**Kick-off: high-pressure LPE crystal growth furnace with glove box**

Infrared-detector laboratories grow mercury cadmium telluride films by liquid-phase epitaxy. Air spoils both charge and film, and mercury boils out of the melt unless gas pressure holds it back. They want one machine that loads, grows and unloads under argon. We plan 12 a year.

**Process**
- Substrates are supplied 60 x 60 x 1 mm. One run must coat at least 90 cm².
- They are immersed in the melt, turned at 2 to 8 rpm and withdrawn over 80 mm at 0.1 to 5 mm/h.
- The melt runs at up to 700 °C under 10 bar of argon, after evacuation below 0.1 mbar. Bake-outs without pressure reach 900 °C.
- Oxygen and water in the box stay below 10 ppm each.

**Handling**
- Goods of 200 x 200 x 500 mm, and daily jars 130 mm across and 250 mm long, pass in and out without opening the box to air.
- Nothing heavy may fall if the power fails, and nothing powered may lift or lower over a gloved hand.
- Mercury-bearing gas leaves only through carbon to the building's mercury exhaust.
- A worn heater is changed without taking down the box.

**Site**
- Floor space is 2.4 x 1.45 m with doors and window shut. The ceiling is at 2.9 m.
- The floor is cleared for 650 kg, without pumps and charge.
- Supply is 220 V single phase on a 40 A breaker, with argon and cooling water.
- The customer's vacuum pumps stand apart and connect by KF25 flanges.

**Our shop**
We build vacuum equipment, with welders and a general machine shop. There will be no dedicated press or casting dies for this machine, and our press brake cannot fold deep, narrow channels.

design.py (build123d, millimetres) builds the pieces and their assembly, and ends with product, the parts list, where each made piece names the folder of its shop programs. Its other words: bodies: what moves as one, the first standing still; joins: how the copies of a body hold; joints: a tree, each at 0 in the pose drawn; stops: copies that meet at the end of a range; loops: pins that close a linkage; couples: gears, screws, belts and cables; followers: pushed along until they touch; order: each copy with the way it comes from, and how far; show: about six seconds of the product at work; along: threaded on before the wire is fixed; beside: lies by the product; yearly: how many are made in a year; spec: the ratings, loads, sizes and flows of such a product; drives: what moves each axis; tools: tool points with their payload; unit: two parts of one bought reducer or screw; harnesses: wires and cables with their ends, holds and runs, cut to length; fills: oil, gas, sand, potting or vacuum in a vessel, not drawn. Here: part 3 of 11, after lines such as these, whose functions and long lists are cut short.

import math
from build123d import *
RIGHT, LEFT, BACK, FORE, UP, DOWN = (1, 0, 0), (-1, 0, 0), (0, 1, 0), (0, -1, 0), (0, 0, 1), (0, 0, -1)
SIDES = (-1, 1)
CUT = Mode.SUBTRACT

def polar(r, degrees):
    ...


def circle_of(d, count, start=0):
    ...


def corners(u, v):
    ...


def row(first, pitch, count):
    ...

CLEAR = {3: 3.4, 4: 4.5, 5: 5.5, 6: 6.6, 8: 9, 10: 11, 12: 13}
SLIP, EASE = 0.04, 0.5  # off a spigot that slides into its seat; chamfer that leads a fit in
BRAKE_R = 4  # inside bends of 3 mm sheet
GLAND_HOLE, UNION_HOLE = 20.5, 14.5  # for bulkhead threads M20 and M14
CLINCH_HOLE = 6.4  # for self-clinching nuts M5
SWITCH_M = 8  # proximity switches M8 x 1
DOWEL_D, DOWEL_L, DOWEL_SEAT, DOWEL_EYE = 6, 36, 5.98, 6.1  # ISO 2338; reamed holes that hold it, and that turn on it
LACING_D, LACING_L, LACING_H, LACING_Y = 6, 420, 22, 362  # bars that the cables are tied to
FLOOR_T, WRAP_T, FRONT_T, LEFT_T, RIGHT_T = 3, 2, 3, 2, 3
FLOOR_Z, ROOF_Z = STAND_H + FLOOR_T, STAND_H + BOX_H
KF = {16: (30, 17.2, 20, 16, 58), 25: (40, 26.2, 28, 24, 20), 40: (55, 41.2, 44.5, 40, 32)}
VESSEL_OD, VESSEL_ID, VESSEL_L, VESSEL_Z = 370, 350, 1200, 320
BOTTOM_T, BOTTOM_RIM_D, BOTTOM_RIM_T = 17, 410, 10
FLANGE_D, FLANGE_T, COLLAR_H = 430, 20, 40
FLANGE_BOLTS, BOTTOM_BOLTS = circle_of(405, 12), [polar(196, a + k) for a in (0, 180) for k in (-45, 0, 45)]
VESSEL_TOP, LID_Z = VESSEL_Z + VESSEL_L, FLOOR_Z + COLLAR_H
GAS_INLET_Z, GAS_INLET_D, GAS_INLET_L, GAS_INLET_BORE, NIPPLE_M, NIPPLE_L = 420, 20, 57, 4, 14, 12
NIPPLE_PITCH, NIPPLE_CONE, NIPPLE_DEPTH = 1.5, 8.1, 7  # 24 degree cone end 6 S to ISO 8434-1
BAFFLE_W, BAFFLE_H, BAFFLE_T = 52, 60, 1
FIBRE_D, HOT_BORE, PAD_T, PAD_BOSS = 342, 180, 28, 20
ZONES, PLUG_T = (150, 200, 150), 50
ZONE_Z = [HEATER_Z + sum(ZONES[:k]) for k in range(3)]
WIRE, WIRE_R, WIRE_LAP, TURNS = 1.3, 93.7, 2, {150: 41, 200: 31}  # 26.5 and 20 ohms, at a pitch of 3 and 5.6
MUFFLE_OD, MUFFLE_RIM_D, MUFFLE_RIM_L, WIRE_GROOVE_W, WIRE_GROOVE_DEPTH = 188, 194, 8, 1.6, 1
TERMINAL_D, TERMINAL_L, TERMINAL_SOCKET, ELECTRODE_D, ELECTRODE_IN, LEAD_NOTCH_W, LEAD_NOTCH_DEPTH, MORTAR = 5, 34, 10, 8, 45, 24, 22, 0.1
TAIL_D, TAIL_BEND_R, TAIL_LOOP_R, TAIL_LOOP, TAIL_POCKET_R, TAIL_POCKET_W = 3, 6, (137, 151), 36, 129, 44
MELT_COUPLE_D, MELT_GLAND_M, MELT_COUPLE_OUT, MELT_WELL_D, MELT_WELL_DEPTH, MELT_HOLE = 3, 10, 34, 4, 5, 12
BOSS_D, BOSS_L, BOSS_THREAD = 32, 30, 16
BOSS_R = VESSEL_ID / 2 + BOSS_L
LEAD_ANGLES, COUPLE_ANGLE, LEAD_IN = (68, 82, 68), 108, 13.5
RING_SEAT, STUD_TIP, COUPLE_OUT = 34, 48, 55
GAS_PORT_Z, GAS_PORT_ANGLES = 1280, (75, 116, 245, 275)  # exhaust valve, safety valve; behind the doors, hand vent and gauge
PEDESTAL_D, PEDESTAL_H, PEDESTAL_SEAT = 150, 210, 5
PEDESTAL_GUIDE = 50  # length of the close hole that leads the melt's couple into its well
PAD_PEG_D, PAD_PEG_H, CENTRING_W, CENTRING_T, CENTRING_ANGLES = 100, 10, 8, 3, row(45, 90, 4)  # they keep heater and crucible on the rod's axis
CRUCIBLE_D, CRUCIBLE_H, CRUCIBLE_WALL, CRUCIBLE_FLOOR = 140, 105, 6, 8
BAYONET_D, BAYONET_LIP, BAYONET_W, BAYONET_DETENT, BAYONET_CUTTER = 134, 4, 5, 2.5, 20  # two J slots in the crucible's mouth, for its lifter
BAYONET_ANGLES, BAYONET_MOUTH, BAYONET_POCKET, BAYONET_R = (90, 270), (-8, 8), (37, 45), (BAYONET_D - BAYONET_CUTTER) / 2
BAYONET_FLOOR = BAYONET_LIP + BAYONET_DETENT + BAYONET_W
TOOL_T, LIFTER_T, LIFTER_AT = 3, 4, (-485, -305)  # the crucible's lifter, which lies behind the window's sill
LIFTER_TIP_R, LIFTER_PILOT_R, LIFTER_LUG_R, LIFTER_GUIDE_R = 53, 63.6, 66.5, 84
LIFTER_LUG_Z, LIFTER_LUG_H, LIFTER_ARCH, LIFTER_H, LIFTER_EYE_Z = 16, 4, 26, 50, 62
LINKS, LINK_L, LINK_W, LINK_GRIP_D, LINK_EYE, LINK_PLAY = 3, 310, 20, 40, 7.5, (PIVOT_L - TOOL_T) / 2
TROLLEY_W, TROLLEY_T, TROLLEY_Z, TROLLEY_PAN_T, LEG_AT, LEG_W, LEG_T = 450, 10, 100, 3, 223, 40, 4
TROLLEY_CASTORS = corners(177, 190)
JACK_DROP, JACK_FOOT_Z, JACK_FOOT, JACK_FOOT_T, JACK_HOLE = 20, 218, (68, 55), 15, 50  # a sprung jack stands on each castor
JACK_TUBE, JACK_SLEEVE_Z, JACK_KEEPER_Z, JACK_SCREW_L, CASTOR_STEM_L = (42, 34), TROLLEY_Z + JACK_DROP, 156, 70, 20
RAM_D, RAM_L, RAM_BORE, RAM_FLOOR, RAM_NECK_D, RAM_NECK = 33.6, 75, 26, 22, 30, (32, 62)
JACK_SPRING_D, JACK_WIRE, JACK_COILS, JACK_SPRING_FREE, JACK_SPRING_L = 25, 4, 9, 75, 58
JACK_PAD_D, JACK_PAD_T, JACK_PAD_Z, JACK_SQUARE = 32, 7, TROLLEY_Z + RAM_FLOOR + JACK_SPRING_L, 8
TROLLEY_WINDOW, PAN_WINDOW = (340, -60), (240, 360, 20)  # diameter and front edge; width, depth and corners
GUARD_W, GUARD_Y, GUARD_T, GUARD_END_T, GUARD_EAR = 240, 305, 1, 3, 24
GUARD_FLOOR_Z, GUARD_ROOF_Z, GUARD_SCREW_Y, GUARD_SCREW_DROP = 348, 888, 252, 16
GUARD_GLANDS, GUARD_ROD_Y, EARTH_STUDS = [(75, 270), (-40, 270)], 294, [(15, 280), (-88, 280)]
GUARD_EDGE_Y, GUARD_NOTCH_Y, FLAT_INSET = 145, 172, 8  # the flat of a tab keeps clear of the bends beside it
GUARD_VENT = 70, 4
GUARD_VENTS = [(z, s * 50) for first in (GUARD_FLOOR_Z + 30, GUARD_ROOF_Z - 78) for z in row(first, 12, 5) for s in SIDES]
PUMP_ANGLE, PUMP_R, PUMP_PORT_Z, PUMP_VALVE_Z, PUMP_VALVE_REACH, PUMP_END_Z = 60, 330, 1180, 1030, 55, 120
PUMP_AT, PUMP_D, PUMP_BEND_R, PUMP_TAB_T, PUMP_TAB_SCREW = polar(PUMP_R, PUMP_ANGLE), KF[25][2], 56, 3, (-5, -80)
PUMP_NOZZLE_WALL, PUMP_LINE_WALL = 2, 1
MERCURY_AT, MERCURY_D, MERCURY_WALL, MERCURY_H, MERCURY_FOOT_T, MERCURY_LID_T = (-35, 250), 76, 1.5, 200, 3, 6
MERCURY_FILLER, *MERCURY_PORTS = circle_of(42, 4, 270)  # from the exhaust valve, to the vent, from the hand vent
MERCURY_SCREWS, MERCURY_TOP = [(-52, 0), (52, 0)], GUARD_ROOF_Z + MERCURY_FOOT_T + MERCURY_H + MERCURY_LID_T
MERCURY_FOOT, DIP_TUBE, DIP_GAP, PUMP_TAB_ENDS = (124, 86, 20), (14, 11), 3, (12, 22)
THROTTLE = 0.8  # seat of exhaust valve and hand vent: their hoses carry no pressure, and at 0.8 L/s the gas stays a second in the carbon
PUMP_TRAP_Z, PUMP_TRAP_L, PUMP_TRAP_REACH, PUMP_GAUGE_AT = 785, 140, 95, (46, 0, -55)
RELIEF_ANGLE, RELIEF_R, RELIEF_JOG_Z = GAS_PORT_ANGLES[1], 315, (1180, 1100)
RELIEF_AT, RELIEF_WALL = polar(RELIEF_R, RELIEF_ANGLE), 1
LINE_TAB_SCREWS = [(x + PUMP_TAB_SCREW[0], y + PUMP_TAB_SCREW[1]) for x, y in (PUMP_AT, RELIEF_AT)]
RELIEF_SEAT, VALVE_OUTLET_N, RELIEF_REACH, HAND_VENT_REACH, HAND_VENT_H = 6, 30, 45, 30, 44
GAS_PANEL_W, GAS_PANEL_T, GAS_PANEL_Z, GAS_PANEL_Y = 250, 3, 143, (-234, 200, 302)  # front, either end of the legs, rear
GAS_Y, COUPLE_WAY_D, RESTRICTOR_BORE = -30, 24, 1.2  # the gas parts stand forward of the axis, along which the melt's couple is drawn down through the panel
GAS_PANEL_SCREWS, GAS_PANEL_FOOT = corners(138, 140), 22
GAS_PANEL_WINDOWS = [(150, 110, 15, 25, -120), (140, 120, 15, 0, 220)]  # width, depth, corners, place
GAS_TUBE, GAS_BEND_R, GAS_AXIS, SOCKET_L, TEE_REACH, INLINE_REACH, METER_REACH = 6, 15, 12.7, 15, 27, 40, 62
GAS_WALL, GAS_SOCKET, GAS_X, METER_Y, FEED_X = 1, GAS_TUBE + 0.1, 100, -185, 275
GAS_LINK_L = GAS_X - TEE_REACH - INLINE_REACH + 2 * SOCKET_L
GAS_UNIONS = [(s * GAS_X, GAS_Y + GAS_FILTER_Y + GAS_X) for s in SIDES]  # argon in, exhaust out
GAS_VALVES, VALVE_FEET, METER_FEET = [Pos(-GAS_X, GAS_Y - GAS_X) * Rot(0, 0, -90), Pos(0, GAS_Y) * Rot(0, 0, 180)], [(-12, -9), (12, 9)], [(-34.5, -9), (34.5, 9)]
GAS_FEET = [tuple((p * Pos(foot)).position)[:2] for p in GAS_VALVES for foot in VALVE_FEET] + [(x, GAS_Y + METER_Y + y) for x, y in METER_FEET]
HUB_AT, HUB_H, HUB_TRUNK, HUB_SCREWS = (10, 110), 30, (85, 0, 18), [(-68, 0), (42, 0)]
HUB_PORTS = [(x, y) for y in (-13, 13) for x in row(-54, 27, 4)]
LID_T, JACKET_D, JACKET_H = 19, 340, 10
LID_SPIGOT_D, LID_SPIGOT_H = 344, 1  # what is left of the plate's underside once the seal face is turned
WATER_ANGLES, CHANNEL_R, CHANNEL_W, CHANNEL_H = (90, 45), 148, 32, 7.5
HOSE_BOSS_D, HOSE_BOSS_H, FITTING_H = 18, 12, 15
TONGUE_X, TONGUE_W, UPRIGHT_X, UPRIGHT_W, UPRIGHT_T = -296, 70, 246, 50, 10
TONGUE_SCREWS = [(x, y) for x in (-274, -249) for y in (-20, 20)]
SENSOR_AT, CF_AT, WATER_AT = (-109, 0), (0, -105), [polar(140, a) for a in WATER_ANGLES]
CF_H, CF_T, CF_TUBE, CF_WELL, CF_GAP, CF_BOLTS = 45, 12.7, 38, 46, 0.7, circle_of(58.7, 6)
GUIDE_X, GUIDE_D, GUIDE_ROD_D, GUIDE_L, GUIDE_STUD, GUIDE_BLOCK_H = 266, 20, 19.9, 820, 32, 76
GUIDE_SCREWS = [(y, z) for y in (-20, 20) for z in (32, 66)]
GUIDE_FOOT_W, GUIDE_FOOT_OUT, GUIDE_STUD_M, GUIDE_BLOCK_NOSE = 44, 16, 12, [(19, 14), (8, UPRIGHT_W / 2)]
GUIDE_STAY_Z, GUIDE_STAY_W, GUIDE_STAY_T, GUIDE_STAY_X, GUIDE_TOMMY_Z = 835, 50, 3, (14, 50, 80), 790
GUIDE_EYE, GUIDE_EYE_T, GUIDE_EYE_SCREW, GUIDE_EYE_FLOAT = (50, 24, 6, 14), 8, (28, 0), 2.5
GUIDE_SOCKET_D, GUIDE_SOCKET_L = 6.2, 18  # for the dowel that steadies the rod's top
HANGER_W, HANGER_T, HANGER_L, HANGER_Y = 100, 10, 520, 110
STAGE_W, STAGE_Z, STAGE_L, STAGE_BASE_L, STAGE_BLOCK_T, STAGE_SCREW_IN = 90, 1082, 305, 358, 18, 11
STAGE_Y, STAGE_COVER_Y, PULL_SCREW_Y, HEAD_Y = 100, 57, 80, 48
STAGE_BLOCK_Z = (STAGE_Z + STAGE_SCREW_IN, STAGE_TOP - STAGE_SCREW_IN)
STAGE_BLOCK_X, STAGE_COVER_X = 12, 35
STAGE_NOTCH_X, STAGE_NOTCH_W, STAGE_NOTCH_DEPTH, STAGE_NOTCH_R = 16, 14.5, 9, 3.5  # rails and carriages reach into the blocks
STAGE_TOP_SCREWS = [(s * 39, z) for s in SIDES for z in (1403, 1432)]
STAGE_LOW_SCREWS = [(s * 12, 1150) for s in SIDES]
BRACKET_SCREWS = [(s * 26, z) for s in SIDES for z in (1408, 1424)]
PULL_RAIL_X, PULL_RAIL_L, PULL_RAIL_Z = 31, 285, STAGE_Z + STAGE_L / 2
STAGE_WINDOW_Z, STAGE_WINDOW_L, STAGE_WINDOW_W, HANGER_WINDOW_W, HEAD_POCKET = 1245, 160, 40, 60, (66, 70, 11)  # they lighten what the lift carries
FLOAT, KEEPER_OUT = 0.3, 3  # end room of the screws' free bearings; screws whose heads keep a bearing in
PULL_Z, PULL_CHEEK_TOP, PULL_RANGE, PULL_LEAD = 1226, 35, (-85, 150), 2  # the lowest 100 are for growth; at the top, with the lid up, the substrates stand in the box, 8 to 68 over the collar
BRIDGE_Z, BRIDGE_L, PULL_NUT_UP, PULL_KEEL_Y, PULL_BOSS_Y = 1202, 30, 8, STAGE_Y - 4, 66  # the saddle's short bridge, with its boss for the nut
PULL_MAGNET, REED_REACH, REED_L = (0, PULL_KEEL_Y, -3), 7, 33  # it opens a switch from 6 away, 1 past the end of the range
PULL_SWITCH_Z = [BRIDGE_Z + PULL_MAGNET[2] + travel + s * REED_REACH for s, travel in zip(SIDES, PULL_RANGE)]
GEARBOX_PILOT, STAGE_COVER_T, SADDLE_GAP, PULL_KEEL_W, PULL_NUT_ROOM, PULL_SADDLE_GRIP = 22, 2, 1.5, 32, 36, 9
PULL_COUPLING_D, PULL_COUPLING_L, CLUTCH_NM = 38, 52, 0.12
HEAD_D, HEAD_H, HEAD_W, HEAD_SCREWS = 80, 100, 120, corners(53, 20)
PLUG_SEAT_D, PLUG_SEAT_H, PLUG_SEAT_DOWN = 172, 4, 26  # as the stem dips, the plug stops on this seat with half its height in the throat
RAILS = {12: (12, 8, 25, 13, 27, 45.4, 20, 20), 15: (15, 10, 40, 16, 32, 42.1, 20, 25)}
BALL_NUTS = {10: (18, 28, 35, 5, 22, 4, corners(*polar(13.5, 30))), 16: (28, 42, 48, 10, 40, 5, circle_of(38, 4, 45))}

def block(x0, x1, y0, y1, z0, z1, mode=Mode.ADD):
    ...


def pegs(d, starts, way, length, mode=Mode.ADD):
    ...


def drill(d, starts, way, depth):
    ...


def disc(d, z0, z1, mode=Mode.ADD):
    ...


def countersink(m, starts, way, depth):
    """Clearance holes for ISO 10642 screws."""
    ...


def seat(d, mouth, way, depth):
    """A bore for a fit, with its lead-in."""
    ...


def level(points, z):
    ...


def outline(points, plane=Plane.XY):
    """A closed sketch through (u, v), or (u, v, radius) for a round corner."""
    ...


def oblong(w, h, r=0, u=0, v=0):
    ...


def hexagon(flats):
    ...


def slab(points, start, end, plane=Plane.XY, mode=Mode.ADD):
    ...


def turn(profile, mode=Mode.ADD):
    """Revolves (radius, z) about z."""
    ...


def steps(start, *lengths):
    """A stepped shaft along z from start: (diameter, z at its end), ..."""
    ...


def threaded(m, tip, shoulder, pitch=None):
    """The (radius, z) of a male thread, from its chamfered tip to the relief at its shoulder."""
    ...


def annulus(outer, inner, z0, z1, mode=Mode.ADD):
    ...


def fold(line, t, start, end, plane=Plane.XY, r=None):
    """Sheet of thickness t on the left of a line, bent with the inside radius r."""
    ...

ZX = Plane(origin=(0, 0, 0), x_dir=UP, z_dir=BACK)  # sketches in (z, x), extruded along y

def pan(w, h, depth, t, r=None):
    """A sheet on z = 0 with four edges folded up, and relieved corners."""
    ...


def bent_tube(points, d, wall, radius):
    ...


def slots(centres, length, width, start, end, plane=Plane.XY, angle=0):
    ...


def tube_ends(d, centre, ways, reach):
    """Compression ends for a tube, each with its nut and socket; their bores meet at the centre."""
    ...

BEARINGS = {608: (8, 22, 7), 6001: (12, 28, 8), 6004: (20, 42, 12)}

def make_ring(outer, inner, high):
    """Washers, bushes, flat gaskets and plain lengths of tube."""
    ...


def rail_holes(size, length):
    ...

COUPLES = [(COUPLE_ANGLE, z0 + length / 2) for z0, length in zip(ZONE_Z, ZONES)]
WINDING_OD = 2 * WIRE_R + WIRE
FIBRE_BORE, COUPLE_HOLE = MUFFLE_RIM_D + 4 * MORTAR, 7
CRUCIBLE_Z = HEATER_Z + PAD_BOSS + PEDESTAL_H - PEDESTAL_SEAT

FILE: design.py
def make_centring_strip():
    """Welded along the shell's inside, in the gap by which the gas rises round the insulation."""
    with BuildPart() as strip:
        block(0, PAD_T + sum(ZONES) + PLUG_T / 2, -CENTRING_W / 2, CENTRING_W / 2, -CENTRING_T, 0)
    return strip.part


def make_inlet_baffle():
    """Welded by its two upright edges across the inlet's mouth, 1.9 from it. A fill leaves along the wall through 134 mm2, at 20 m/s at most."""
    with BuildPart() as baffle:
        slab(oblong(BAFFLE_H, BAFFLE_W), -BAFFLE_T, 0)
    return baffle.part


def make_fibre_pad():
    with BuildPart() as pad:
        steps(0, (FIBRE_D, PAD_T), (HOT_BORE - 0.5, PAD_T + PAD_BOSS), (PAD_PEG_D - 0.5, PAD_T + PAD_BOSS + PAD_PEG_H))
        disc(MELT_HOLE, 0, PAD_T + PAD_BOSS + PAD_PEG_H, CUT)
    return pad.part


def make_fibre_ring(zone):
    """With its wound muffle it makes one heater module, which is finished on the bench."""
    z0, length, half = ZONE_Z[zone], ZONES[zone], LEAD_NOTCH_W / 2
    notch = [(0, -half), (FIBRE_D, -half), (FIBRE_D, TAIL_POCKET_W), (TAIL_POCKET_R, TAIL_POCKET_W, 11), (TAIL_POCKET_R, half), (0, half)]
    with BuildPart() as ring:
        annulus(FIBRE_D, FIBRE_BORE, 0, length)
        for z in (0, length):  # a terminal is cemented into each notch; its tail lies in loose wool in the pocket
            slab(notch, z - LEAD_NOTCH_DEPTH, z + LEAD_NOTCH_DEPTH, Plane.XY.rotated((0, 0, LEAD_ANGLES[zone])), CUT)
        drill(COUPLE_HOLE, [(0, 0, COUPLES[zone][1] - z0)], (*polar(1, COUPLE_ANGLE), 0), FIBRE_D)
    return ring.part


def make_fibre_throat():
    """Round the plug. No cutter reaches the step of a deep stepped bore, so it is parted from the upper ring"""
    with BuildPart() as throat:
        annulus(FIBRE_D, HOT_BORE, 0, PLUG_T)
    return throat.part


def coil_pitch(length):
    return (length - 2 * LEAD_IN) / TURNS[length]


def make_muffle(length, seated=False):
    """Its helical groove keeps the turns apart."""
    pitch = coil_pitch(length)
    with BuildPart() as muffle:
        steps(0, (MUFFLE_RIM_D, MUFFLE_RIM_L), (MUFFLE_OD, length - MUFFLE_RIM_L), (MUFFLE_RIM_D, length))
        disc(HOT_BORE, 0, length, CUT)
        if seated:  # for the plug; one mould serves both end zones
            annulus(HOT_BORE, PLUG_SEAT_D, length - PLUG_SEAT_DOWN - PLUG_SEAT_H, length - PLUG_SEAT_DOWN)
        section = outline(oblong(2 * WIRE_GROOVE_DEPTH, WIRE_GROOVE_W, u=MUFFLE_OD / 2), Plane.XZ)
        groove = sweep(section, Edge.make_helix(pitch, pitch, MUFFLE_OD / 2), is_frenet=True, mode=Mode.PRIVATE)
        with Locations(*[Pos(0, 0, z) * Rot(0, 0, 180) for z in row(LEAD_IN - pitch / 2, pitch, TURNS[length] + 1)]):
            add(groove, mode=CUT)
    return muffle.part


def make_winding(length):
    """Resistance wire, wound into its muffle's groove."""
    pitch, turns = coil_pitch(length), TURNS[length]
    rises = [pitch] * (turns - 1) + [pitch * (1 + WIRE_LAP / 180)]
    with BuildPart() as winding:
        with BuildSketch(Plane.XZ) as section:
            with Locations((WIRE_R, 0)):
                Circle(WIRE / 2)
        sweep(section.sketch, Wire([Edge.make_helix(pitch, rise, WIRE_R, (0, 0, z)) for z, rise in zip(row(0, pitch, turns), rises)]), is_frenet=True)
    return winding.part


def make_heater_terminal():
    """Welded on a winding's end, with fifteen times its section."""
    with BuildPart() as terminal:
        disc(TERMINAL_D, 0, TERMINAL_L)
        disc(TAIL_D + 0.1, TERMINAL_L - TERMINAL_SOCKET, TERMINAL_L, CUT)
    return terminal.part


def make_heater_tail():
    """Its loop holds 60 of slack: a draw wire brings its end out through the boss to be crimped, and in use it takes up growth and offset."""
    (inner, outer), start, finish = TAIL_LOOP_R, WINDING_OD / 2 + TERMINAL_L - TERMINAL_SOCKET, BOSS_R - ELECTRODE_IN + TERMINAL_SOCKET
    with BuildPart() as tail:
        bent_tube(level([(start, 0), (inner, 0), (inner, TAIL_LOOP), (outer, TAIL_LOOP), (outer, 0), (finish, 0)], 0), TAIL_D, 0, TAIL_BEND_R)
    return tail.part


def make_power_feedthrough():
    """Its loose electrode is crimped on the heater's tail outside the boss, and pushed in; the gland is screwed home round it and drawn tight, so nothing twists the tail."""
    with BuildPart() as feedthrough:
        steps(-ELECTRODE_IN, (ELECTRODE_D, -14), (BOSS_THREAD, 0), (16, RING_SEAT - 4), (ELECTRODE_D, STUD_TIP))
        slab(hexagon(24), 0, 10)
        for z in (RING_SEAT - 4, RING_SEAT + 1):  # the ring terminal lies between two nuts
            slab(hexagon(13), z, z + 4)
        seat(TAIL_D, (0, 0, -ELECTRODE_IN), UP, TERMINAL_SOCKET)
    return feedthrough.part


def make_thermocouple():
    """Its closed alumina tube ends at the cement over the winding. One element serves the zone's loop, the other the zone's own limiter."""
    with BuildPart() as couple:
        steps(FIBRE_BORE / 2 - BOSS_R, (6, -14), (BOSS_THREAD, 0), (6, 30), (10, COUPLE_OUT))
        slab(hexagon(22), 0, 8)
        slab(hexagon(14), 10, 20)
    return couple.part


def make_melt_couple():
    """From under the vessel into the crucible's floor, 3 of graphite from the melt."""
    with BuildPart() as couple:
        steps(VESSEL_Z - CRUCIBLE_Z - MELT_WELL_DEPTH + 2, (MELT_COUPLE_D, -10), (MELT_GLAND_M, 0), (8, 22), (14, MELT_COUPLE_OUT))
        slab(hexagon(14), 0, 6)
        slab(hexagon(12), 8, 16)
    return couple.part


def make_safety_valve():
    """It passes 80 g/s; a stuck fill valve lets in 4.5."""
    with BuildPart() as valve:
        steps(-14, (BOSS_THREAD, 0), (26, 12), (36, 52), (30, 60), (18, 74))
        slab(hexagon(27), 0, 12)
        tube_ends(PUMP_D, (0, 0, VALVE_OUTLET_N), [LEFT], RELIEF_REACH)
        disc(RELIEF_SEAT, -14, VALVE_OUTLET_N, CUT)
    return valve.part


def make_hand_vent():
    """Lets the vessel down through the mercury trap without power. It stands open while the lid is unbolted, so the box's 15 mbar at most lie on the lid."""
    with BuildPart() as valve:
        steps(-14, (BOSS_THREAD, 0), (16, 16))
        slab(hexagon(22), 0, 8)
        slab(oblong(24, 24, 3), 16, HAND_VENT_H)
        tube_ends(8, (0, 0, VALVE_OUTLET_N), [BACK], HAND_VENT_REACH)
        disc(4, -14, VALVE_OUTLET_N, CUT)
        annulus(16, THROTTLE, 20, 22)  # seat
        steps(HAND_VENT_H, (8, HAND_VENT_H + 8), (36, HAND_VENT_H + 20))  # knob
    return valve.part


def make_vessel_gauge():
    """It reads without power."""
    with BuildPart() as gauge:
        steps(-12, (BOSS_THREAD, 0), (14, 18), (63, 46))
        slab(hexagon(22), 0, 8)
        disc(57, 44, 46, CUT)
    return gauge.part


def make_exhaust_valve():
    with BuildPart() as valve:
        steps(-14, (BOSS_THREAD, 0), (16, 50), (10, 66))
        slab(hexagon(22), 0, 8)
        block(-14, 14, -14, 14, 12, 46)
        pegs(32, [(14, 0, 29)], RIGHT, 42)  # coil
        pegs(12, [(40, 0, 29)], BACK, 26)
        disc(4, -14, 66, CUT)
        annulus(16, THROTTLE, 20, 22)  # seat
    return valve.part


def make_pedestal():
    funnel = PEDESTAL_H - PEDESTAL_GUIDE
    with BuildPart() as pedestal:
        disc(PEDESTAL_D, 0, PEDESTAL_H)
        disc(CRUCIBLE_D + 0.5, PEDESTAL_H - PEDESTAL_SEAT, PEDESTAL_H, CUT)
        disc(PAD_PEG_D, 0, PAD_PEG_H + 0.5, CUT)
        turn([(0, 0), (MELT_HOLE / 2, 0), (MELT_HOLE / 2, funnel), (0, funnel + 0.3 * MELT_HOLE)], CUT)  # the drill's point leads the melt's couple in
        disc(MELT_WELL_D, 0, PEDESTAL_H, CUT)
    return pedestal.part


def bayonet_slots(start, end, floor, high):
    with BuildSketch(Plane.XY.offset(CRUCIBLE_H - floor)) as sketch:
        for angle in BAYONET_ANGLES:
            SlotArc(Edge.make_circle(BAYONET_R, start_angle=angle + start, end_angle=angle + end), BAYONET_CUTTER)
    extrude(sketch.sketch, amount=high, dir=UP, mode=CUT)


def make_crucible():
    """The lifter's lugs drop through the slots' mouths, turn to their ends and rise into the pockets, which they cannot leave while they carry."""
    with BuildPart() as crucible:
        inner = CRUCIBLE_D / 2 - CRUCIBLE_WALL
        turn([(0, 0), (CRUCIBLE_D / 2, 0), (CRUCIBLE_D / 2, CRUCIBLE_H), (inner, CRUCIBLE_H), (inner, CRUCIBLE_FLOOR, 3), (0, CRUCIBLE_FLOOR)])
        disc(MELT_WELL_D, 0, MELT_WELL_DEPTH, CUT)
        bayonet_slots(*BAYONET_MOUTH, BAYONET_FLOOR, BAYONET_FLOOR)
        bayonet_slots(0, BAYONET_POCKET[1], BAYONET_FLOOR, BAYONET_W)
        bayonet_slots(*BAYONET_POCKET, BAYONET_FLOOR - BAYONET_DETENT, BAYONET_W)
    return crucible.part


def lifter_blade(lug, lap):
    """Its shoulders keep it within 6 of the axis in the heater's bore, and its tips lead it 11 into the crucible. It is halved from the end at lap."""
    half = [(LIFTER_TIP_R - 20, LIFTER_ARCH, 6), (LIFTER_TIP_R - 8, 0, 2), (LIFTER_TIP_R, 0, 2), (LIFTER_PILOT_R, LIFTER_LUG_Z - 3), *lug,
            (LIFTER_PILOT_R, LIFTER_H - 20), (LIFTER_GUIDE_R, LIFTER_H - 10, 3), (LIFTER_GUIDE_R, LIFTER_H - 5, 3), (LIFTER_GUIDE_R - 8, LIFTER_H, 3)]
    slab(half + [(-x, *rest) for x, *rest in half[::-1]], -LIFTER_T / 2, LIFTER_T / 2, Plane.XZ)
    block(-LIFTER_T / 2 - 0.1, LIFTER_T / 2 + 0.1, -LIFTER_T, LIFTER_T, lap, (LIFTER_ARCH + LIFTER_H) / 2, CUT)


def make_crucible_lifter():
    """A hand tool on a folding rod. Its lugs ride on the crucible's rim until they drop."""
    top = LIFTER_LUG_Z + LIFTER_LUG_H
    with BuildPart() as lifter:
        lifter_blade([(LIFTER_PILOT_R, LIFTER_LUG_Z), (LIFTER_LUG_R, LIFTER_LUG_Z), (LIFTER_LUG_R, top), (LIFTER_PILOT_R, top)], LIFTER_ARCH)
        slab([(-LINK_W / 2, LIFTER_H), (LINK_W / 2, LIFTER_H), *[(s * LINK_W / 2, LIFTER_EYE_Z + LINK_W / 2, 8) for s in (1, -1)]], -LIFTER_T / 2, LIFTER_T / 2, Plane.XZ)
        drill(5, [(0, -LIFTER_T / 2, LIFTER_EYE_Z)], BACK, LIFTER_T)
    return lifter.part


def make_lifter_wing():
    """Welded across the lifter, it keeps the crucible from tilting."""
    with BuildPart() as wing:
        lifter_blade([], LIFTER_H)
    return wing.part


def make_lifter_link():
    """Three reach from the crucible to 80 over the collar, and fold forward from under the raised head."""
    with BuildPart() as link:
        slab([(-LINK_W / 2, -LINK_W / 2, 9), (LINK_L, -LINK_W / 2), (LINK_L, LINK_W / 2), (-LINK_W / 2, LINK_W / 2, 9)], 0, TOOL_T)
        pegs(LINK_GRIP_D, [(LINK_L, 0)], UP, TOOL_T)
        disc(LINK_EYE, 0, TOOL_T, CUT)  # loose under its screw's head, so that the crucible hangs plumb
        drill(5, [(LINK_L, 0)], UP, TOOL_T)
    return link.part

def make_trolley_plate():
    with BuildPart() as plate:
        slab(oblong(TROLLEY_W, TROLLEY_W, 2), -TROLLEY_T, 0)
        drill(8, BOTTOM_BOLTS, DOWN, TROLLEY_T)
        drill(6, LINE_TAB_SCREWS, DOWN, TROLLEY_T)
        with BuildSketch():  # the melt's couple is reached through it
            Circle(TROLLEY_WINDOW[0] / 2)
            with Locations((0, TROLLEY_WINDOW[1])):
                Rectangle(TROLLEY_W, TROLLEY_W, align=(Align.CENTER, Align.MIN), mode=Mode.INTERSECT)
            fillet(vertices(), 15)
        extrude(amount=-TROLLEY_T, mode=CUT)
    return plate.part


def make_trolley_leg():
    with BuildPart() as leg:
        slab([(0, 0), (LEG_W, 0), (LEG_W, LEG_T), (LEG_T, LEG_T), (LEG_T, LEG_W), (0, LEG_W)], 0, VESSEL_Z - TROLLEY_T - TROLLEY_Z - TROLLEY_PAN_T)
    return leg.part


def make_jack_foot():
    """Welded into a leg's corner, and tapped for the jack screw. With the screws backed off, the sleeves sit on the castors' heads, and the furnace rolls
    10 under the stand's rail and 19 under the seal."""
    (x, y), (long, wide) = TROLLEY_CASTORS[-1], JACK_FOOT
    with BuildPart() as foot:
        slab([(0, 0), (long, 0, 15), (long, wide, 25), (0, wide, 15)], -JACK_FOOT_T / 2, JACK_FOOT_T / 2)
        drill(12, [(LEG_AT - LEG_T - x, LEG_AT - LEG_T - y, -JACK_FOOT_T / 2)], UP, JACK_FOOT_T)
    return foot.part


def make_jack_sleeve():
    """It guides the ram over 55, and so takes the 21 N m of the castor's trail."""
    with BuildPart() as sleeve:
        annulus(*JACK_TUBE, 0, JACK_FOOT_Z - JACK_SLEEVE_Z)
        drill(5, [(0, 0, JACK_KEEPER_Z - JACK_SLEEVE_Z)], RIGHT, JACK_TUBE[0])
    return sleeve.part


def make_jack_ram():
    """Greased. The castor's head is screwed tight against its foot, so the stem isn't bent."""
    r = RAM_D / 2
    with BuildPart() as ram:
        turn([(6, 0), (r - EASE, 0), (r, EASE), (r, RAM_L - 1), (r - 1, RAM_L), (RAM_BORE / 2, RAM_L), (RAM_BORE / 2, RAM_FLOOR), (6, RAM_FLOOR)])
        annulus(RAM_D, RAM_NECK_D, *RAM_NECK, CUT)
    return ram.part


def make_jack_spring():
    """31 N/mm, set to 530 N: the four carry furnace, collars and half the lid. The vessel's 1.7 of growth adds 52 N to each."""
    return make_ring(JACK_SPRING_D, JACK_SPRING_D - 2 * JACK_WIRE, JACK_SPRING_L)


def make_jack_screw():
    """Its swivel pad lies on the spring."""
    with BuildPart() as screw:
        steps(0, (JACK_PAD_D, JACK_PAD_T), (12, JACK_SCREW_L))
        slab(oblong(JACK_SQUARE, JACK_SQUARE), JACK_SCREW_L, JACK_SCREW_L + 10)
    return screw.part


def make_trolley_pan():
    with BuildPart() as tray:
        pan(TROLLEY_W + 12, TROLLEY_W + 12, GAS_PANEL_Z - GAS_PANEL_T - TROLLEY_Z, TROLLEY_PAN_T, BRAKE_R)
        drill(JACK_HOLE, TROLLEY_CASTORS, UP, TROLLEY_PAN_T)  # it sinks over the castors' heads
        slab(oblong(*PAN_WINDOW), 0, TROLLEY_PAN_T, mode=CUT)  # reaches the gas parts' screws
        drill(CLINCH_HOLE, GAS_PANEL_SCREWS, UP, TROLLEY_PAN_T)
    return tray.part


# ---- Terminal guard, pump line, relief line and mercury traps, behind the vessel


def make_guard_end(floor):
    """Welded to the shell; its top is z = 0, and the guard is screwed to its ears."""
    half, back = GUARD_W / 2 - GUARD_T, GUARD_Y - 2 * GUARD_T
    with BuildPart() as end:
        fold([(half, -GUARD_EAR), (half, 0), (-half, 0), (-half, -GUARD_EAR)], GUARD_END_T, -back, 20 - GUARD_SCREW_Y, Plane.XZ, BRAKE_R)
        block(FLAT_INSET - half, half - FLAT_INSET, 0, back, -GUARD_END_T, 0)
        disc(VESSEL_OD, -GUARD_END_T, 0, CUT)
        drill(LACING_D, [(x, GUARD_ROD_Y) for x, _ in GUARD_GLANDS], DOWN, GUARD_END_T)
        drill(4, [(-half, GUARD_SCREW_Y, -GUARD_SCREW_DROP)], RIGHT, GUARD_W)
        if floor:
            drill(GLAND_HOLE, GUARD_GLANDS, DOWN, GUARD_END_T)
        else:
            drill(5, [Vector(MERCURY_AT) + Vector(p) for p in MERCURY_SCREWS], DOWN, GUARD_END_T)
    return end.part


GUARD_SCREW_Z = [z - GUARD_SCREW_DROP for z in (GUARD_FLOOR_Z, GUARD_ROOF_Z)]


def make_terminal_guard():
    half = GUARD_W / 2
    with BuildPart() as guard:
        fold([(half, GUARD_EDGE_Y), (half, GUARD_Y), (-half, GUARD_Y), (-half, GUARD_EDGE_Y)], GUARD_T, GUARD_FLOOR_Z - GUARD_EAR, GUARD_ROOF_Z)
        block(-half, half, 0, GUARD_NOTCH_Y, VESSEL_Z, VESSEL_Z + BOTTOM_RIM_T + 2, CUT)  # clear of the vessel's rim
        drill(CLEAR[4], [(-half, GUARD_SCREW_Y, z) for z in GUARD_SCREW_Z], RIGHT, GUARD_W)
        slots(GUARD_VENTS, *GUARD_VENT, GUARD_Y - GUARD_T, GUARD_Y, ZX, 90)  # vents
    return guard.part


PUMP_NOZZLE_LINE = [(VESSEL_ID / 2, 0, 0), (PUMP_R, 0, 0), (PUMP_R, 0, PUMP_VALVE_Z + PUMP_VALVE_REACH - SOCKET_L - PUMP_PORT_Z)]
PUMP_LINE_L = PUMP_TRAP_Z - PUMP_TRAP_REACH + SOCKET_L - PUMP_END_Z - KF[25][4]
RELIEF_LINE = [(BOSS_R + VALVE_OUTLET_N, 0, GAS_PORT_Z - RELIEF_REACH + SOCKET_L), (BOSS_R + VALVE_OUTLET_N, 0, RELIEF_JOG_Z[0]), (RELIEF_R, 0, RELIEF_JOG_Z[1]), (RELIEF_R, 0, PUMP_END_Z + KF[25][4])]


def make_pump_nozzle():
    with BuildPart() as nozzle:
        bent_tube(PUMP_NOZZLE_LINE, PUMP_D, PUMP_NOZZLE_WALL, PUMP_BEND_R)
    return nozzle.part


def make_pump_valve():
    """The gas runs along z; the actuator stands at -x."""
    with BuildPart() as valve:
        slab(oblong(48, 48, 8), -24, 24)
        pegs(22, [(-24, 0, 0)], LEFT, 12)
        slab(oblong(62, 76, 8), -96, -36, Plane.YZ)
        pegs(12, [(-50, 18, -38)], DOWN, 10)
        tube_ends(PUMP_D, (0, 0, 0), (UP, DOWN), PUMP_VALVE_REACH)
    return valve.part


def make_pump_line():
    return make_ring(PUMP_D, PUMP_D - 2 * PUMP_LINE_WALL, PUMP_LINE_L)


def make_pump_trap():
    """All that the pump draws passes its carbon; it is changed whole. The gauge's port lies on the clean side."""
    spigot = PUMP_VALVE_Z - PUMP_VALVE_REACH + SOCKET_L - PUMP_TRAP_Z
    with BuildPart() as trap:
        disc(MERCURY_D, -PUMP_TRAP_L / 2, PUMP_TRAP_L / 2)
        pegs(26, [PUMP_GAUGE_AT], LEFT, 20)
        disc(PUMP_D, 0, spigot)
        tube_ends(PUMP_D, (0, 0, 0), [DOWN], PUMP_TRAP_REACH)
        disc(PUMP_D - 2 * PUMP_NOZZLE_WALL, 0, spigot, CUT)
        drill(BOSS_THREAD, [PUMP_GAUGE_AT], LEFT, 15)
        drill(8, [PUMP_GAUGE_AT], LEFT, PUMP_GAUGE_AT[0])
    return trap.part


def make_relief_line():
    """The safety valve's own free way to the building's mercury exhaust: nineteen times its seat's area, 0.2 bar of back pressure."""
    with BuildPart() as line:
        bent_tube(RELIEF_LINE, PUMP_D, RELIEF_WALL, PUMP_BEND_R)
    return line.part


def make_pump_line_tab():
    (x, y), (ear, eye) = PUMP_TAB_SCREW, PUMP_TAB_ENDS
    with BuildPart() as tab:
        slab([(x - ear, y - ear, 4), (x + ear, y - ear, 4), (eye, eye, 10), (-eye, eye, 10)], -PUMP_TAB_T, 0)
        disc(PUMP_D, -PUMP_TAB_T, 0, CUT)
        drill(CLEAR[6], [PUMP_TAB_SCREW], DOWN, PUMP_TAB_T)
    return tab.part


def make_mercury_trap_foot():
    with BuildPart() as foot:
        slab(oblong(*MERCURY_FOOT), 0, MERCURY_FOOT_T)
        drill(CLEAR[5], MERCURY_SCREWS, UP, MERCURY_FOOT_T)
    return foot.part


def make_mercury_trap_shell():
    return make_ring(MERCURY_D, MERCURY_D - 2 * MERCURY_WALL, MERCURY_H)


def make_mercury_trap_lid():
    """Three ports M10 x 1, and a filler M16 x 1.5 for the sulphur-loaded carbon."""
    with BuildPart() as lid:
        disc(MERCURY_D, -MERCURY_LID_T, 0)
        drill(10, MERCURY_PORTS, DOWN, MERCURY_LID_T)
        drill(BOSS_THREAD, [MERCURY_FILLER], DOWN, MERCURY_LID_T)
    return lid.part


def make_dip_tube():
    """It takes the gas from under the carbon; the gap at its foot is narrower than a pellet."""
    return make_ring(*DIP_TUBE, MERCURY_H - DIP_GAP)


def make_filler_plug():
    with BuildPart() as plug:
        steps(-8, (BOSS_THREAD, 0), (21, 4))
        slab(hexagon(8), -2, 4, mode=CUT)
    return plug.part


# ---- Gas panel. Argon passes filter and check valve, then the flow valve and the flow controller, or the fill valve beside them.


def make_gas_panel():
    half, foot = GAS_PANEL_W / 2, TROLLEY_Z + TROLLEY_PAN_T + GAS_PANEL_T - GAS_PANEL_Z
    (front, legs, rear), (x, y) = GAS_PANEL_Y, GAS_UNIONS[0]
    with BuildPart() as panel:
        fold([(half + GAS_PANEL_FOOT, foot), (half, foot), (half, 0), (-half, 0), (-half, foot), (-half - GAS_PANEL_FOOT, foot)], GAS_PANEL_T, -legs, legs, Plane.XZ, BRAKE_R)
        slab(oblong(GAS_PANEL_W - 2 * FLAT_INSET, rear - front, 8, v=(front + rear) / 2), -GAS_PANEL_T, 0)
        disc(COUPLE_WAY_D, -GAS_PANEL_T, 0, CUT)
        for window in GAS_PANEL_WINDOWS:
            slab(oblong(*window), -GAS_PANEL_T, 0, mode=CUT)
        drill(CLEAR[5], level(GAS_PANEL_SCREWS, foot), DOWN, GAS_PANEL_T)
        drill(CLEAR[4], GAS_FEET, DOWN, GAS_PANEL_T)
        drill(4, [Vector(HUB_AT) + Vector(p) for p in HUB_SCREWS], DOWN, GAS_PANEL_T)
        drill(UNION_HOLE, GAS_UNIONS, DOWN, GAS_PANEL_T)
        block(x - UNION_HOLE / 2, x + UNION_HOLE / 2, y, rear, -GAS_PANEL_T, 0, CUT)  # the argon union slides out to the rear, which frees the filter
    return panel.part


def make_argon_union():
    """Bulkhead elbow: the supply comes from below."""
    with BuildPart() as union:
        steps(-22, (11, -16), (14, GAS_AXIS + 7))
        slab(hexagon(19), 0, 4)
        tube_ends(GAS_TUBE, (0, 0, GAS_AXIS), [FORE], TEE_REACH)
        disc(GAS_TUBE, -22, GAS_AXIS + 3, CUT)
    return union.part


def make_gas_tee():
    with BuildPart() as tee:
        block(-7, 7, -7, 7, -7, 7)
        tube_ends(GAS_TUBE, (0, 0, 0), (LEFT, RIGHT, FORE), TEE_REACH)
    return tee.part


def make_inline_part(flats):
    """Filter or check valve."""
    with BuildPart() as body:
        slab(hexagon(flats), -20, 20, Plane.XZ)
        tube_ends(GAS_TUBE, (0, 0, 0), (FORE, BACK), INLINE_REACH)
    return body.part


def make_gas_valve():
    with BuildPart() as valve:
        slab(oblong(36, 28, 2), 0, 26)
        steps(26, (16, 30), (32, 68), (12, 74))  # coil
        pegs(12, [(0, 0, 54)], BACK, 26)
        tube_ends(GAS_TUBE, (0, 0, GAS_AXIS), (LEFT, RIGHT), INLINE_REACH)
        drill(4, VALVE_FEET, UP, 8)
    return valve.part


def make_flow_controller():
    with BuildPart() as meter:
        slab(oblong(80, 28.5), 0, 29.5)
        slab(oblong(78, 27.5, 3), 29.5, 115)
        pegs(12, [(0, 0, 95)], BACK, 24)
        tube_ends(GAS_TUBE, (0, 0, GAS_AXIS), (LEFT, RIGHT), METER_REACH)
        drill(4, METER_FEET, UP, 8)
    return meter.part


GAS_LINES = {
    "Meter inlet tube": [(-GAS_X, SOCKET_L - GAS_X - INLINE_REACH, 0), (-GAS_X, METER_Y, 0), (SOCKET_L - METER_REACH, METER_Y, 0)],
    "Meter outlet tube": [(METER_REACH - SOCKET_L, METER_Y, 0), (GAS_X, METER_Y, 0), (GAS_X, SOCKET_L - TEE_REACH, 0)],
    "Feed line": [(GAS_X + TEE_REACH - SOCKET_L, 0, 0), (FEED_X, 0, 0),
                  *[(x, -GAS_Y, GAS_INLET_Z - GAS_PANEL_Z - GAS_AXIS) for x in (FEED_X, VESSEL_ID / 2 + GAS_INLET_L - NIPPLE_DEPTH)]]}


def make_gas_link():
    return make_ring(GAS_TUBE, GAS_TUBE - 2 * GAS_WALL, GAS_LINK_L)


def make_fill_restrictor():
    """Capillary tube behind the fill valve: from 20 bar it passes 4.5 g/s, which fills the vessel in ten minutes."""
    return make_ring(GAS_TUBE, RESTRICTOR_BORE, GAS_LINK_L)


def make_gas_line(name):
    with BuildPart() as line:
        bent_tube(GAS_LINES[name], GAS_TUBE, GAS_WALL, GAS_BEND_R)
    return line.part


HUB_GRIP = 15


def make_distributor():
    """Eight sockets M12 on top, and the trunk's M23 at +x."""
    with BuildPart() as hub:
        slab(oblong(150, 50, 5), 0, 20)
        block(48, 75, -16, 16, 20, 33)
        pegs(23, [HUB_TRUNK], LEFT, 10)
        pegs(12, HUB_PORTS, UP, HUB_H)
        drill(CLEAR[4], HUB_SCREWS, UP, 20)
        drill(9, level(HUB_SCREWS, HUB_GRIP), UP, 20)
    return hub.part


# ---- Lid; z = 0 is its sealing face


def make_lid():
    """The face for the O-ring is turned last, when jacket, bosses and hanger are on."""
    with BuildPart() as lid:
        disc(FLANGE_D, 0, LID_T)
        block(TONGUE_X, 0, -TONGUE_W / 2, TONGUE_W / 2, 0, LID_T)
        block(0, UPRIGHT_X, -UPRIGHT_W / 2, UPRIGHT_W / 2, 0, LID_T)
        disc(LID_SPIGOT_D, -LID_SPIGOT_H, 0)
        fillet([e for e in lid.edges().filter_by(Axis.Z) if abs(math.hypot(e.center().X, e.center().Y) - FLANGE_D / 2) < 0.01], 6)
        drill(CLEAR[10], FLANGE_BOLTS, UP, LID_T)
        drill(CLEAR[10], TONGUE_SCREWS, UP, LID_T)
        drill(BOSS_D, [(*SENSOR_AT, LID_T)], DOWN, LID_T + LID_SPIGOT_H)
        drill(CF_TUBE, [(*CF_AT, LID_T)], DOWN, LID_T + LID_SPIGOT_H)
    return lid.part


def make_water_jacket():
    """Its channel leads the water the long way round, from one boss to the other. Brazed on over its whole face, it bears the pressure with the lid."""
    start, end = WATER_ANGLES
    with BuildPart() as jacket:
        disc(JACKET_D, 0, JACKET_H)
        with BuildSketch():
            with BuildLine():
                middle = CenterArc((0, 0), CHANNEL_R, start, 360 + end - start, mode=Mode.PRIVATE)
            SlotArc(middle, CHANNEL_W)
        extrude(amount=CHANNEL_H, dir=UP, mode=CUT)
        drill(BOSS_D, [SENSOR_AT], UP, JACKET_H)
        drill(CF_WELL, [CF_AT], UP, JACKET_H)  # room for the neck's weld
        drill(8, WATER_AT, UP, JACKET_H)
    return jacket.part


def make_hose_boss():
    """Tapped M10 x 1."""
    return make_ring(HOSE_BOSS_D, 10, HOSE_BOSS_H)


def make_hose_fitting(bore):
    with BuildPart() as fitting:
        steps(-7, (10, 0), (14, FITTING_H - 2), (18, FITTING_H))
        slab(hexagon(19), 0, 11)
        disc(bore, -7, FITTING_H, CUT)
    return fitting.part


CF_FACE = [(17.5, -1.2), (20.6, -1.2), (20.95, -0.65), (24.15, -1.8), (24.15, 0), (35, 0), (35, -CF_T)]  # CF40, ISO 3669


def make_cf_neck():
    with BuildPart() as neck:
        turn([*CF_FACE, (CF_TUBE / 2, -CF_T), (CF_TUBE / 2, -CF_H), (17.5, -CF_H)])
        drill(6, CF_BOLTS, DOWN, CF_T)
    return neck.part


def make_motor_feedthrough():
    with BuildPart() as feedthrough:
        turn([(0, 8), (9, 8), (9, -1.2), *CF_FACE, (14, -CF_T), (14, -19), (11, -19), (11, -13), (8.5, -13), (8.5, -19), (0, -19)])
        drill(6.7, CF_BOLTS, DOWN, CF_T)
    return feedthrough.part


def make_pressure_transmitter():
    with BuildPart() as transmitter:
        steps(-12, (BOSS_THREAD, 0), (18, 68), (21, 72))
        slab(hexagon(19), 0, 6)
    return transmitter.part


def make_upright():
    with BuildPart() as upright:
        block(-UPRIGHT_T, 0, -UPRIGHT_W / 2, UPRIGHT_W / 2, LID_T, GUIDE_BLOCK_H + 2)
        drill(CLEAR[4], [(0, y, z) for y, z in GUIDE_SCREWS], LEFT, UPRIGHT_T)
    return upright.part


def make_guide_block():
    half = [*GUIDE_BLOCK_NOSE, (UPRIGHT_X - GUIDE_X, UPRIGHT_W / 2)]
    with BuildPart() as guide:
        slab(half + [(x, -y) for x, y in half[::-1]], 2, GUIDE_BLOCK_H + 2)
        seat(GUIDE_D, (0, 0, GUIDE_BLOCK_H + 2), DOWN, GUIDE_BLOCK_H)
        drill(4, [(UPRIGHT_X - GUIDE_X, y, z) for y, z in GUIDE_SCREWS], RIGHT, 14)
    return guide.part


def make_guide_foot():
    with BuildPart() as foot:
        block(FLANGE_D / 2 - 5, GUIDE_X + GUIDE_FOOT_OUT, -GUIDE_FOOT_W / 2, GUIDE_FOOT_W / 2, -FLANGE_T, 0)
        disc(FLANGE_D, -FLANGE_T, 0, CUT)
        drill(GUIDE_STUD_M, [(GUIDE_X, 0)], DOWN, FLANGE_T)
    return foot.part


def make_guide_rod():
    r = GUIDE_ROD_D / 2
    with BuildPart() as rod:
        turn([(0, -GUIDE_STUD), *threaded(GUIDE_STUD_M, -GUIDE_STUD, 0), (r - 1, 0), (r, 1), (r, GUIDE_L - 1), (r - 1, GUIDE_L), (0, GUIDE_L)])
        drill(6, [(GUIDE_D / 2, 0, GUIDE_TOMMY_Z)], LEFT, GUIDE_D)  # for the bar that tightens it
        disc(GUIDE_SOCKET_D, GUIDE_L - GUIDE_SOCKET_L, GUIDE_L, CUT)
    return rod.part


def make_guide_stay():
    """Welded under the roof."""
    roof, (toe, web, heel) = ROOF_Z - WRAP_T - LID_Z - GUIDE_STAY_Z, GUIDE_STAY_X
    with BuildPart() as stay:
        fold([(heel, roof), (web, roof), (web, 0), (toe, 0)], GUIDE_STAY_T, -GUIDE_STAY_W / 2, GUIDE_STAY_W / 2, Plane.XZ, BRAKE_R)
        slots([GUIDE_EYE_SCREW], 8 + 2 * GUIDE_EYE_FLOAT, 8 + EASE, -GUIDE_STAY_T, 0)
    return stay.part


def make_guide_eye():
    """Its dowel stands in the rod's end, so the block runs to the very top. It slides and swings on the stay until the raised lid has set the rod parallel to the rails."""
    with BuildPart() as eye:
        slab(oblong(*GUIDE_EYE), 0, GUIDE_EYE_T)
        disc(DOWEL_SEAT, 0, GUIDE_EYE_T, CUT)
        drill(8, [GUIDE_EYE_SCREW], UP, GUIDE_EYE_T)
    return eye.part


def make_hanger():
    with BuildPart() as hanger:
        block(-HANGER_W / 2, HANGER_W / 2, 0, HANGER_T, -HANGER_L, -LID_SPIGOT_H)
        drill(4, [(x, 0, z - LID_Z) for x, z in STAGE_TOP_SCREWS], BACK, HANGER_T)
        drill(5, [(x, 0, z - LID_Z) for x, z in STAGE_LOW_SCREWS], BACK, HANGER_T)
        drill(14, [(0, 0, z - LID_Z) for z in PULL_SWITCH_Z], BACK, HANGER_T)
        slab(oblong(STAGE_WINDOW_L, HANGER_WINDOW_W, 10, STAGE_WINDOW_Z - LID_Z), 0, HANGER_T, ZX, CUT)
    return hanger.part


# ---- Pull stage

STAGE_BASE_T = HANGER_Y - STAGE_Y
STAGE_BLOCK_SCREWS = [(s * STAGE_BLOCK_X, z) for z in STAGE_BLOCK_Z for s in SIDES]
PULL_RAIL_SCREWS = [(s * PULL_RAIL_X, PULL_RAIL_Z + z) for s in SIDES for z in rail_holes(12, PULL_RAIL_L)]
PULL_SADDLE_SCREWS = [(s * PULL_RAIL_X + x, z) for s in SIDES for x, z in corners(10, 10)]
PULL_SEAT_Y = STAGE_Y - RAILS[12][3]


def make_stage_base():
    with BuildPart() as base:
        block(-STAGE_W / 2, STAGE_W / 2, 0, STAGE_BASE_T, 0, STAGE_BASE_L)
        chamfer(base.edges().filter_by(Axis.Y).group_by(Axis.Z)[-1], 5)
        drill(CLEAR[4], [(x, 0, z - STAGE_Z) for x, z in STAGE_TOP_SCREWS], BACK, STAGE_BASE_T)
        countersink(5, [(x, 0, z - STAGE_Z) for x, z in STAGE_LOW_SCREWS], BACK, STAGE_BASE_T)
        countersink(5, [(x, STAGE_BASE_T, z - STAGE_Z) for x, z in STAGE_BLOCK_SCREWS + BRACKET_SCREWS], FORE, STAGE_BASE_T)
        drill(3, [(x, 0, z - STAGE_Z) for x, z in PULL_RAIL_SCREWS], BACK, STAGE_BASE_T)
        drill(SWITCH_M, [(0, 0, z - STAGE_Z) for z in PULL_SWITCH_Z], BACK, STAGE_BASE_T)
        slab(oblong(STAGE_WINDOW_L, STAGE_WINDOW_W, 10, STAGE_WINDOW_Z - STAGE_Z), 0, STAGE_BASE_T, ZX, CUT)
    return base.part


KEEPERS = [(s * (BEARINGS[608][1] / 2 + KEEPER_OUT), 0) for s in SIDES]
LIFT_KEEPERS = [(0, s * (BEARINGS[6001][1] / 2 + KEEPER_OUT)) for s in SIDES]


def make_stage_block():
    """About the screw's axis; the bearings go in from its outer face, z = 0. The upper block locates two; in the lower, one floats."""
    _, outer, wide = BEARINGS[608]
    front, back = STAGE_COVER_Y - PULL_SCREW_Y, STAGE_Y - PULL_SCREW_Y
    with BuildPart() as end:
        block(-STAGE_W / 2, STAGE_W / 2, front, back, -STAGE_BLOCK_T, 0)
        seat(outer, (0, 0, 0), DOWN, 2 * wide)
        disc(outer - 4, -STAGE_BLOCK_T, 0, CUT)
        for s in SIDES:
            slab(oblong(STAGE_W / 2, 2 * STAGE_NOTCH_W, STAGE_NOTCH_R, s * (STAGE_NOTCH_X + STAGE_W / 4), back), -STAGE_BLOCK_T, STAGE_NOTCH_DEPTH - STAGE_BLOCK_T, mode=CUT)
        drill(5, [(s * STAGE_BLOCK_X, back, -STAGE_SCREW_IN) for s in SIDES], FORE, 12.5)
        drill(4, [(s * STAGE_COVER_X, front, -STAGE_SCREW_IN) for s in SIDES], BACK, 11)
        drill(4, KEEPERS, DOWN, 13)
    return end.part


def make_stage_cover():
    with BuildPart() as cover:
        block(-STAGE_W / 2, STAGE_W / 2, -STAGE_COVER_T, 0, 0, STAGE_L)
        drill(CLEAR[4], [(s * STAGE_COVER_X, 0, z - STAGE_Z) for s in SIDES for z in STAGE_BLOCK_Z], FORE, STAGE_COVER_T)
    return cover.part


def make_pull_saddle():
    """z = 0 is the middle of its bridge. Its cheeks reach round the cover to the head, and pass beside the upper block."""
    half, keel, top, front = BRIDGE_L / 2, PULL_KEEL_W / 2, PULL_Z + PULL_CHEEK_TOP - BRIDGE_Z, PULL_SEAT_Y - PULL_SADDLE_GRIP
    with BuildPart() as saddle:
        block(-HEAD_W / 2, HEAD_W / 2, front, PULL_SEAT_Y, -half, half)
        block(-PULL_NUT_ROOM / 2, PULL_NUT_ROOM / 2, front, PULL_SEAT_Y, PULL_NUT_UP, half, CUT)
        block(-keel, keel, PULL_BOSS_Y, PULL_KEEL_Y, -half, PULL_NUT_UP)
        for s in SIDES:
            block(s * (STAGE_W / 2 + SADDLE_GAP), s * HEAD_W / 2, HEAD_Y, PULL_SEAT_Y, -half, top)
        seat(BALL_NUTS[10][0], (0, PULL_SCREW_Y, PULL_NUT_UP), DOWN, BRIDGE_L)
        drill(4, [(x, PULL_SCREW_Y + y, PULL_NUT_UP) for x, y in BALL_NUTS[10][6]], DOWN, 19)
        drill(CLEAR[3], [(x, PULL_SEAT_Y, z) for x, z in PULL_SADDLE_SCREWS], FORE, PULL_SADDLE_GRIP)
        drill(5, [(x, HEAD_Y, PULL_Z - BRIDGE_Z + z) for x, z in HEAD_SCREWS], BACK, 16)
        drill(5, [PULL_MAGNET], FORE, PULL_KEEL_Y - PULL_SCREW_Y)
    return saddle.part


def make_reed_switch():
    """A bare contact in a welded case: it has no electronics to suffer from the 120 to 150 C, the vacuum or the mercury in the vessel's head."""
    with BuildPart() as switch:
        steps(0, (SWITCH_M, STAGE_BASE_T), (SWITCH_M + 1, REED_L - 5), (5, REED_L))
        slab(hexagon(10), STAGE_BASE_T, STAGE_BASE_T + 5)
    return switch.part


def make_switch_magnet():
    with BuildPart() as magnet:
        disc(5, -5, 0)
        slab(hexagon(8), 0, 2.5)
    return magnet.part


def make_pull_screw():
    """z = 0 is the top of the upper block; M8 x 1 above it."""
    foot = FLOAT - STAGE_L
    with BuildPart() as screw:
        steps(foot, (8, foot + BEARINGS[608][2]), (10, -14), (8, 8), (6, 35))
    return screw.part


def make_pull_coupling():
    """A safety coupling. It slips either way at 340 N on the screw: over twice what head and drag ask,
    and with the head's weight a third of what the graphite stem bears. The pull is then homed again on its upper switch."""
    half, r = PULL_COUPLING_L / 2, PULL_COUPLING_D / 2
    with BuildPart() as coupling:
        steps(0, (PULL_COUPLING_D, PULL_COUPLING_L / 3), (PULL_COUPLING_D - 2, 2 * PULL_COUPLING_L / 3), (PULL_COUPLING_D, PULL_COUPLING_L))
        disc(6, 0, half, CUT)
        disc(8, half, PULL_COUPLING_L, CUT)
        drill(5, [(r - 5, -r, z) for z in (half / 3, PULL_COUPLING_L - half / 3)], BACK, r - 3)  # clamp screws
        drill(3, level(circle_of(PULL_COUPLING_D - 8, 4, 45), PULL_COUPLING_L), DOWN, 3)  # for the spanner that sets it
    return coupling.part
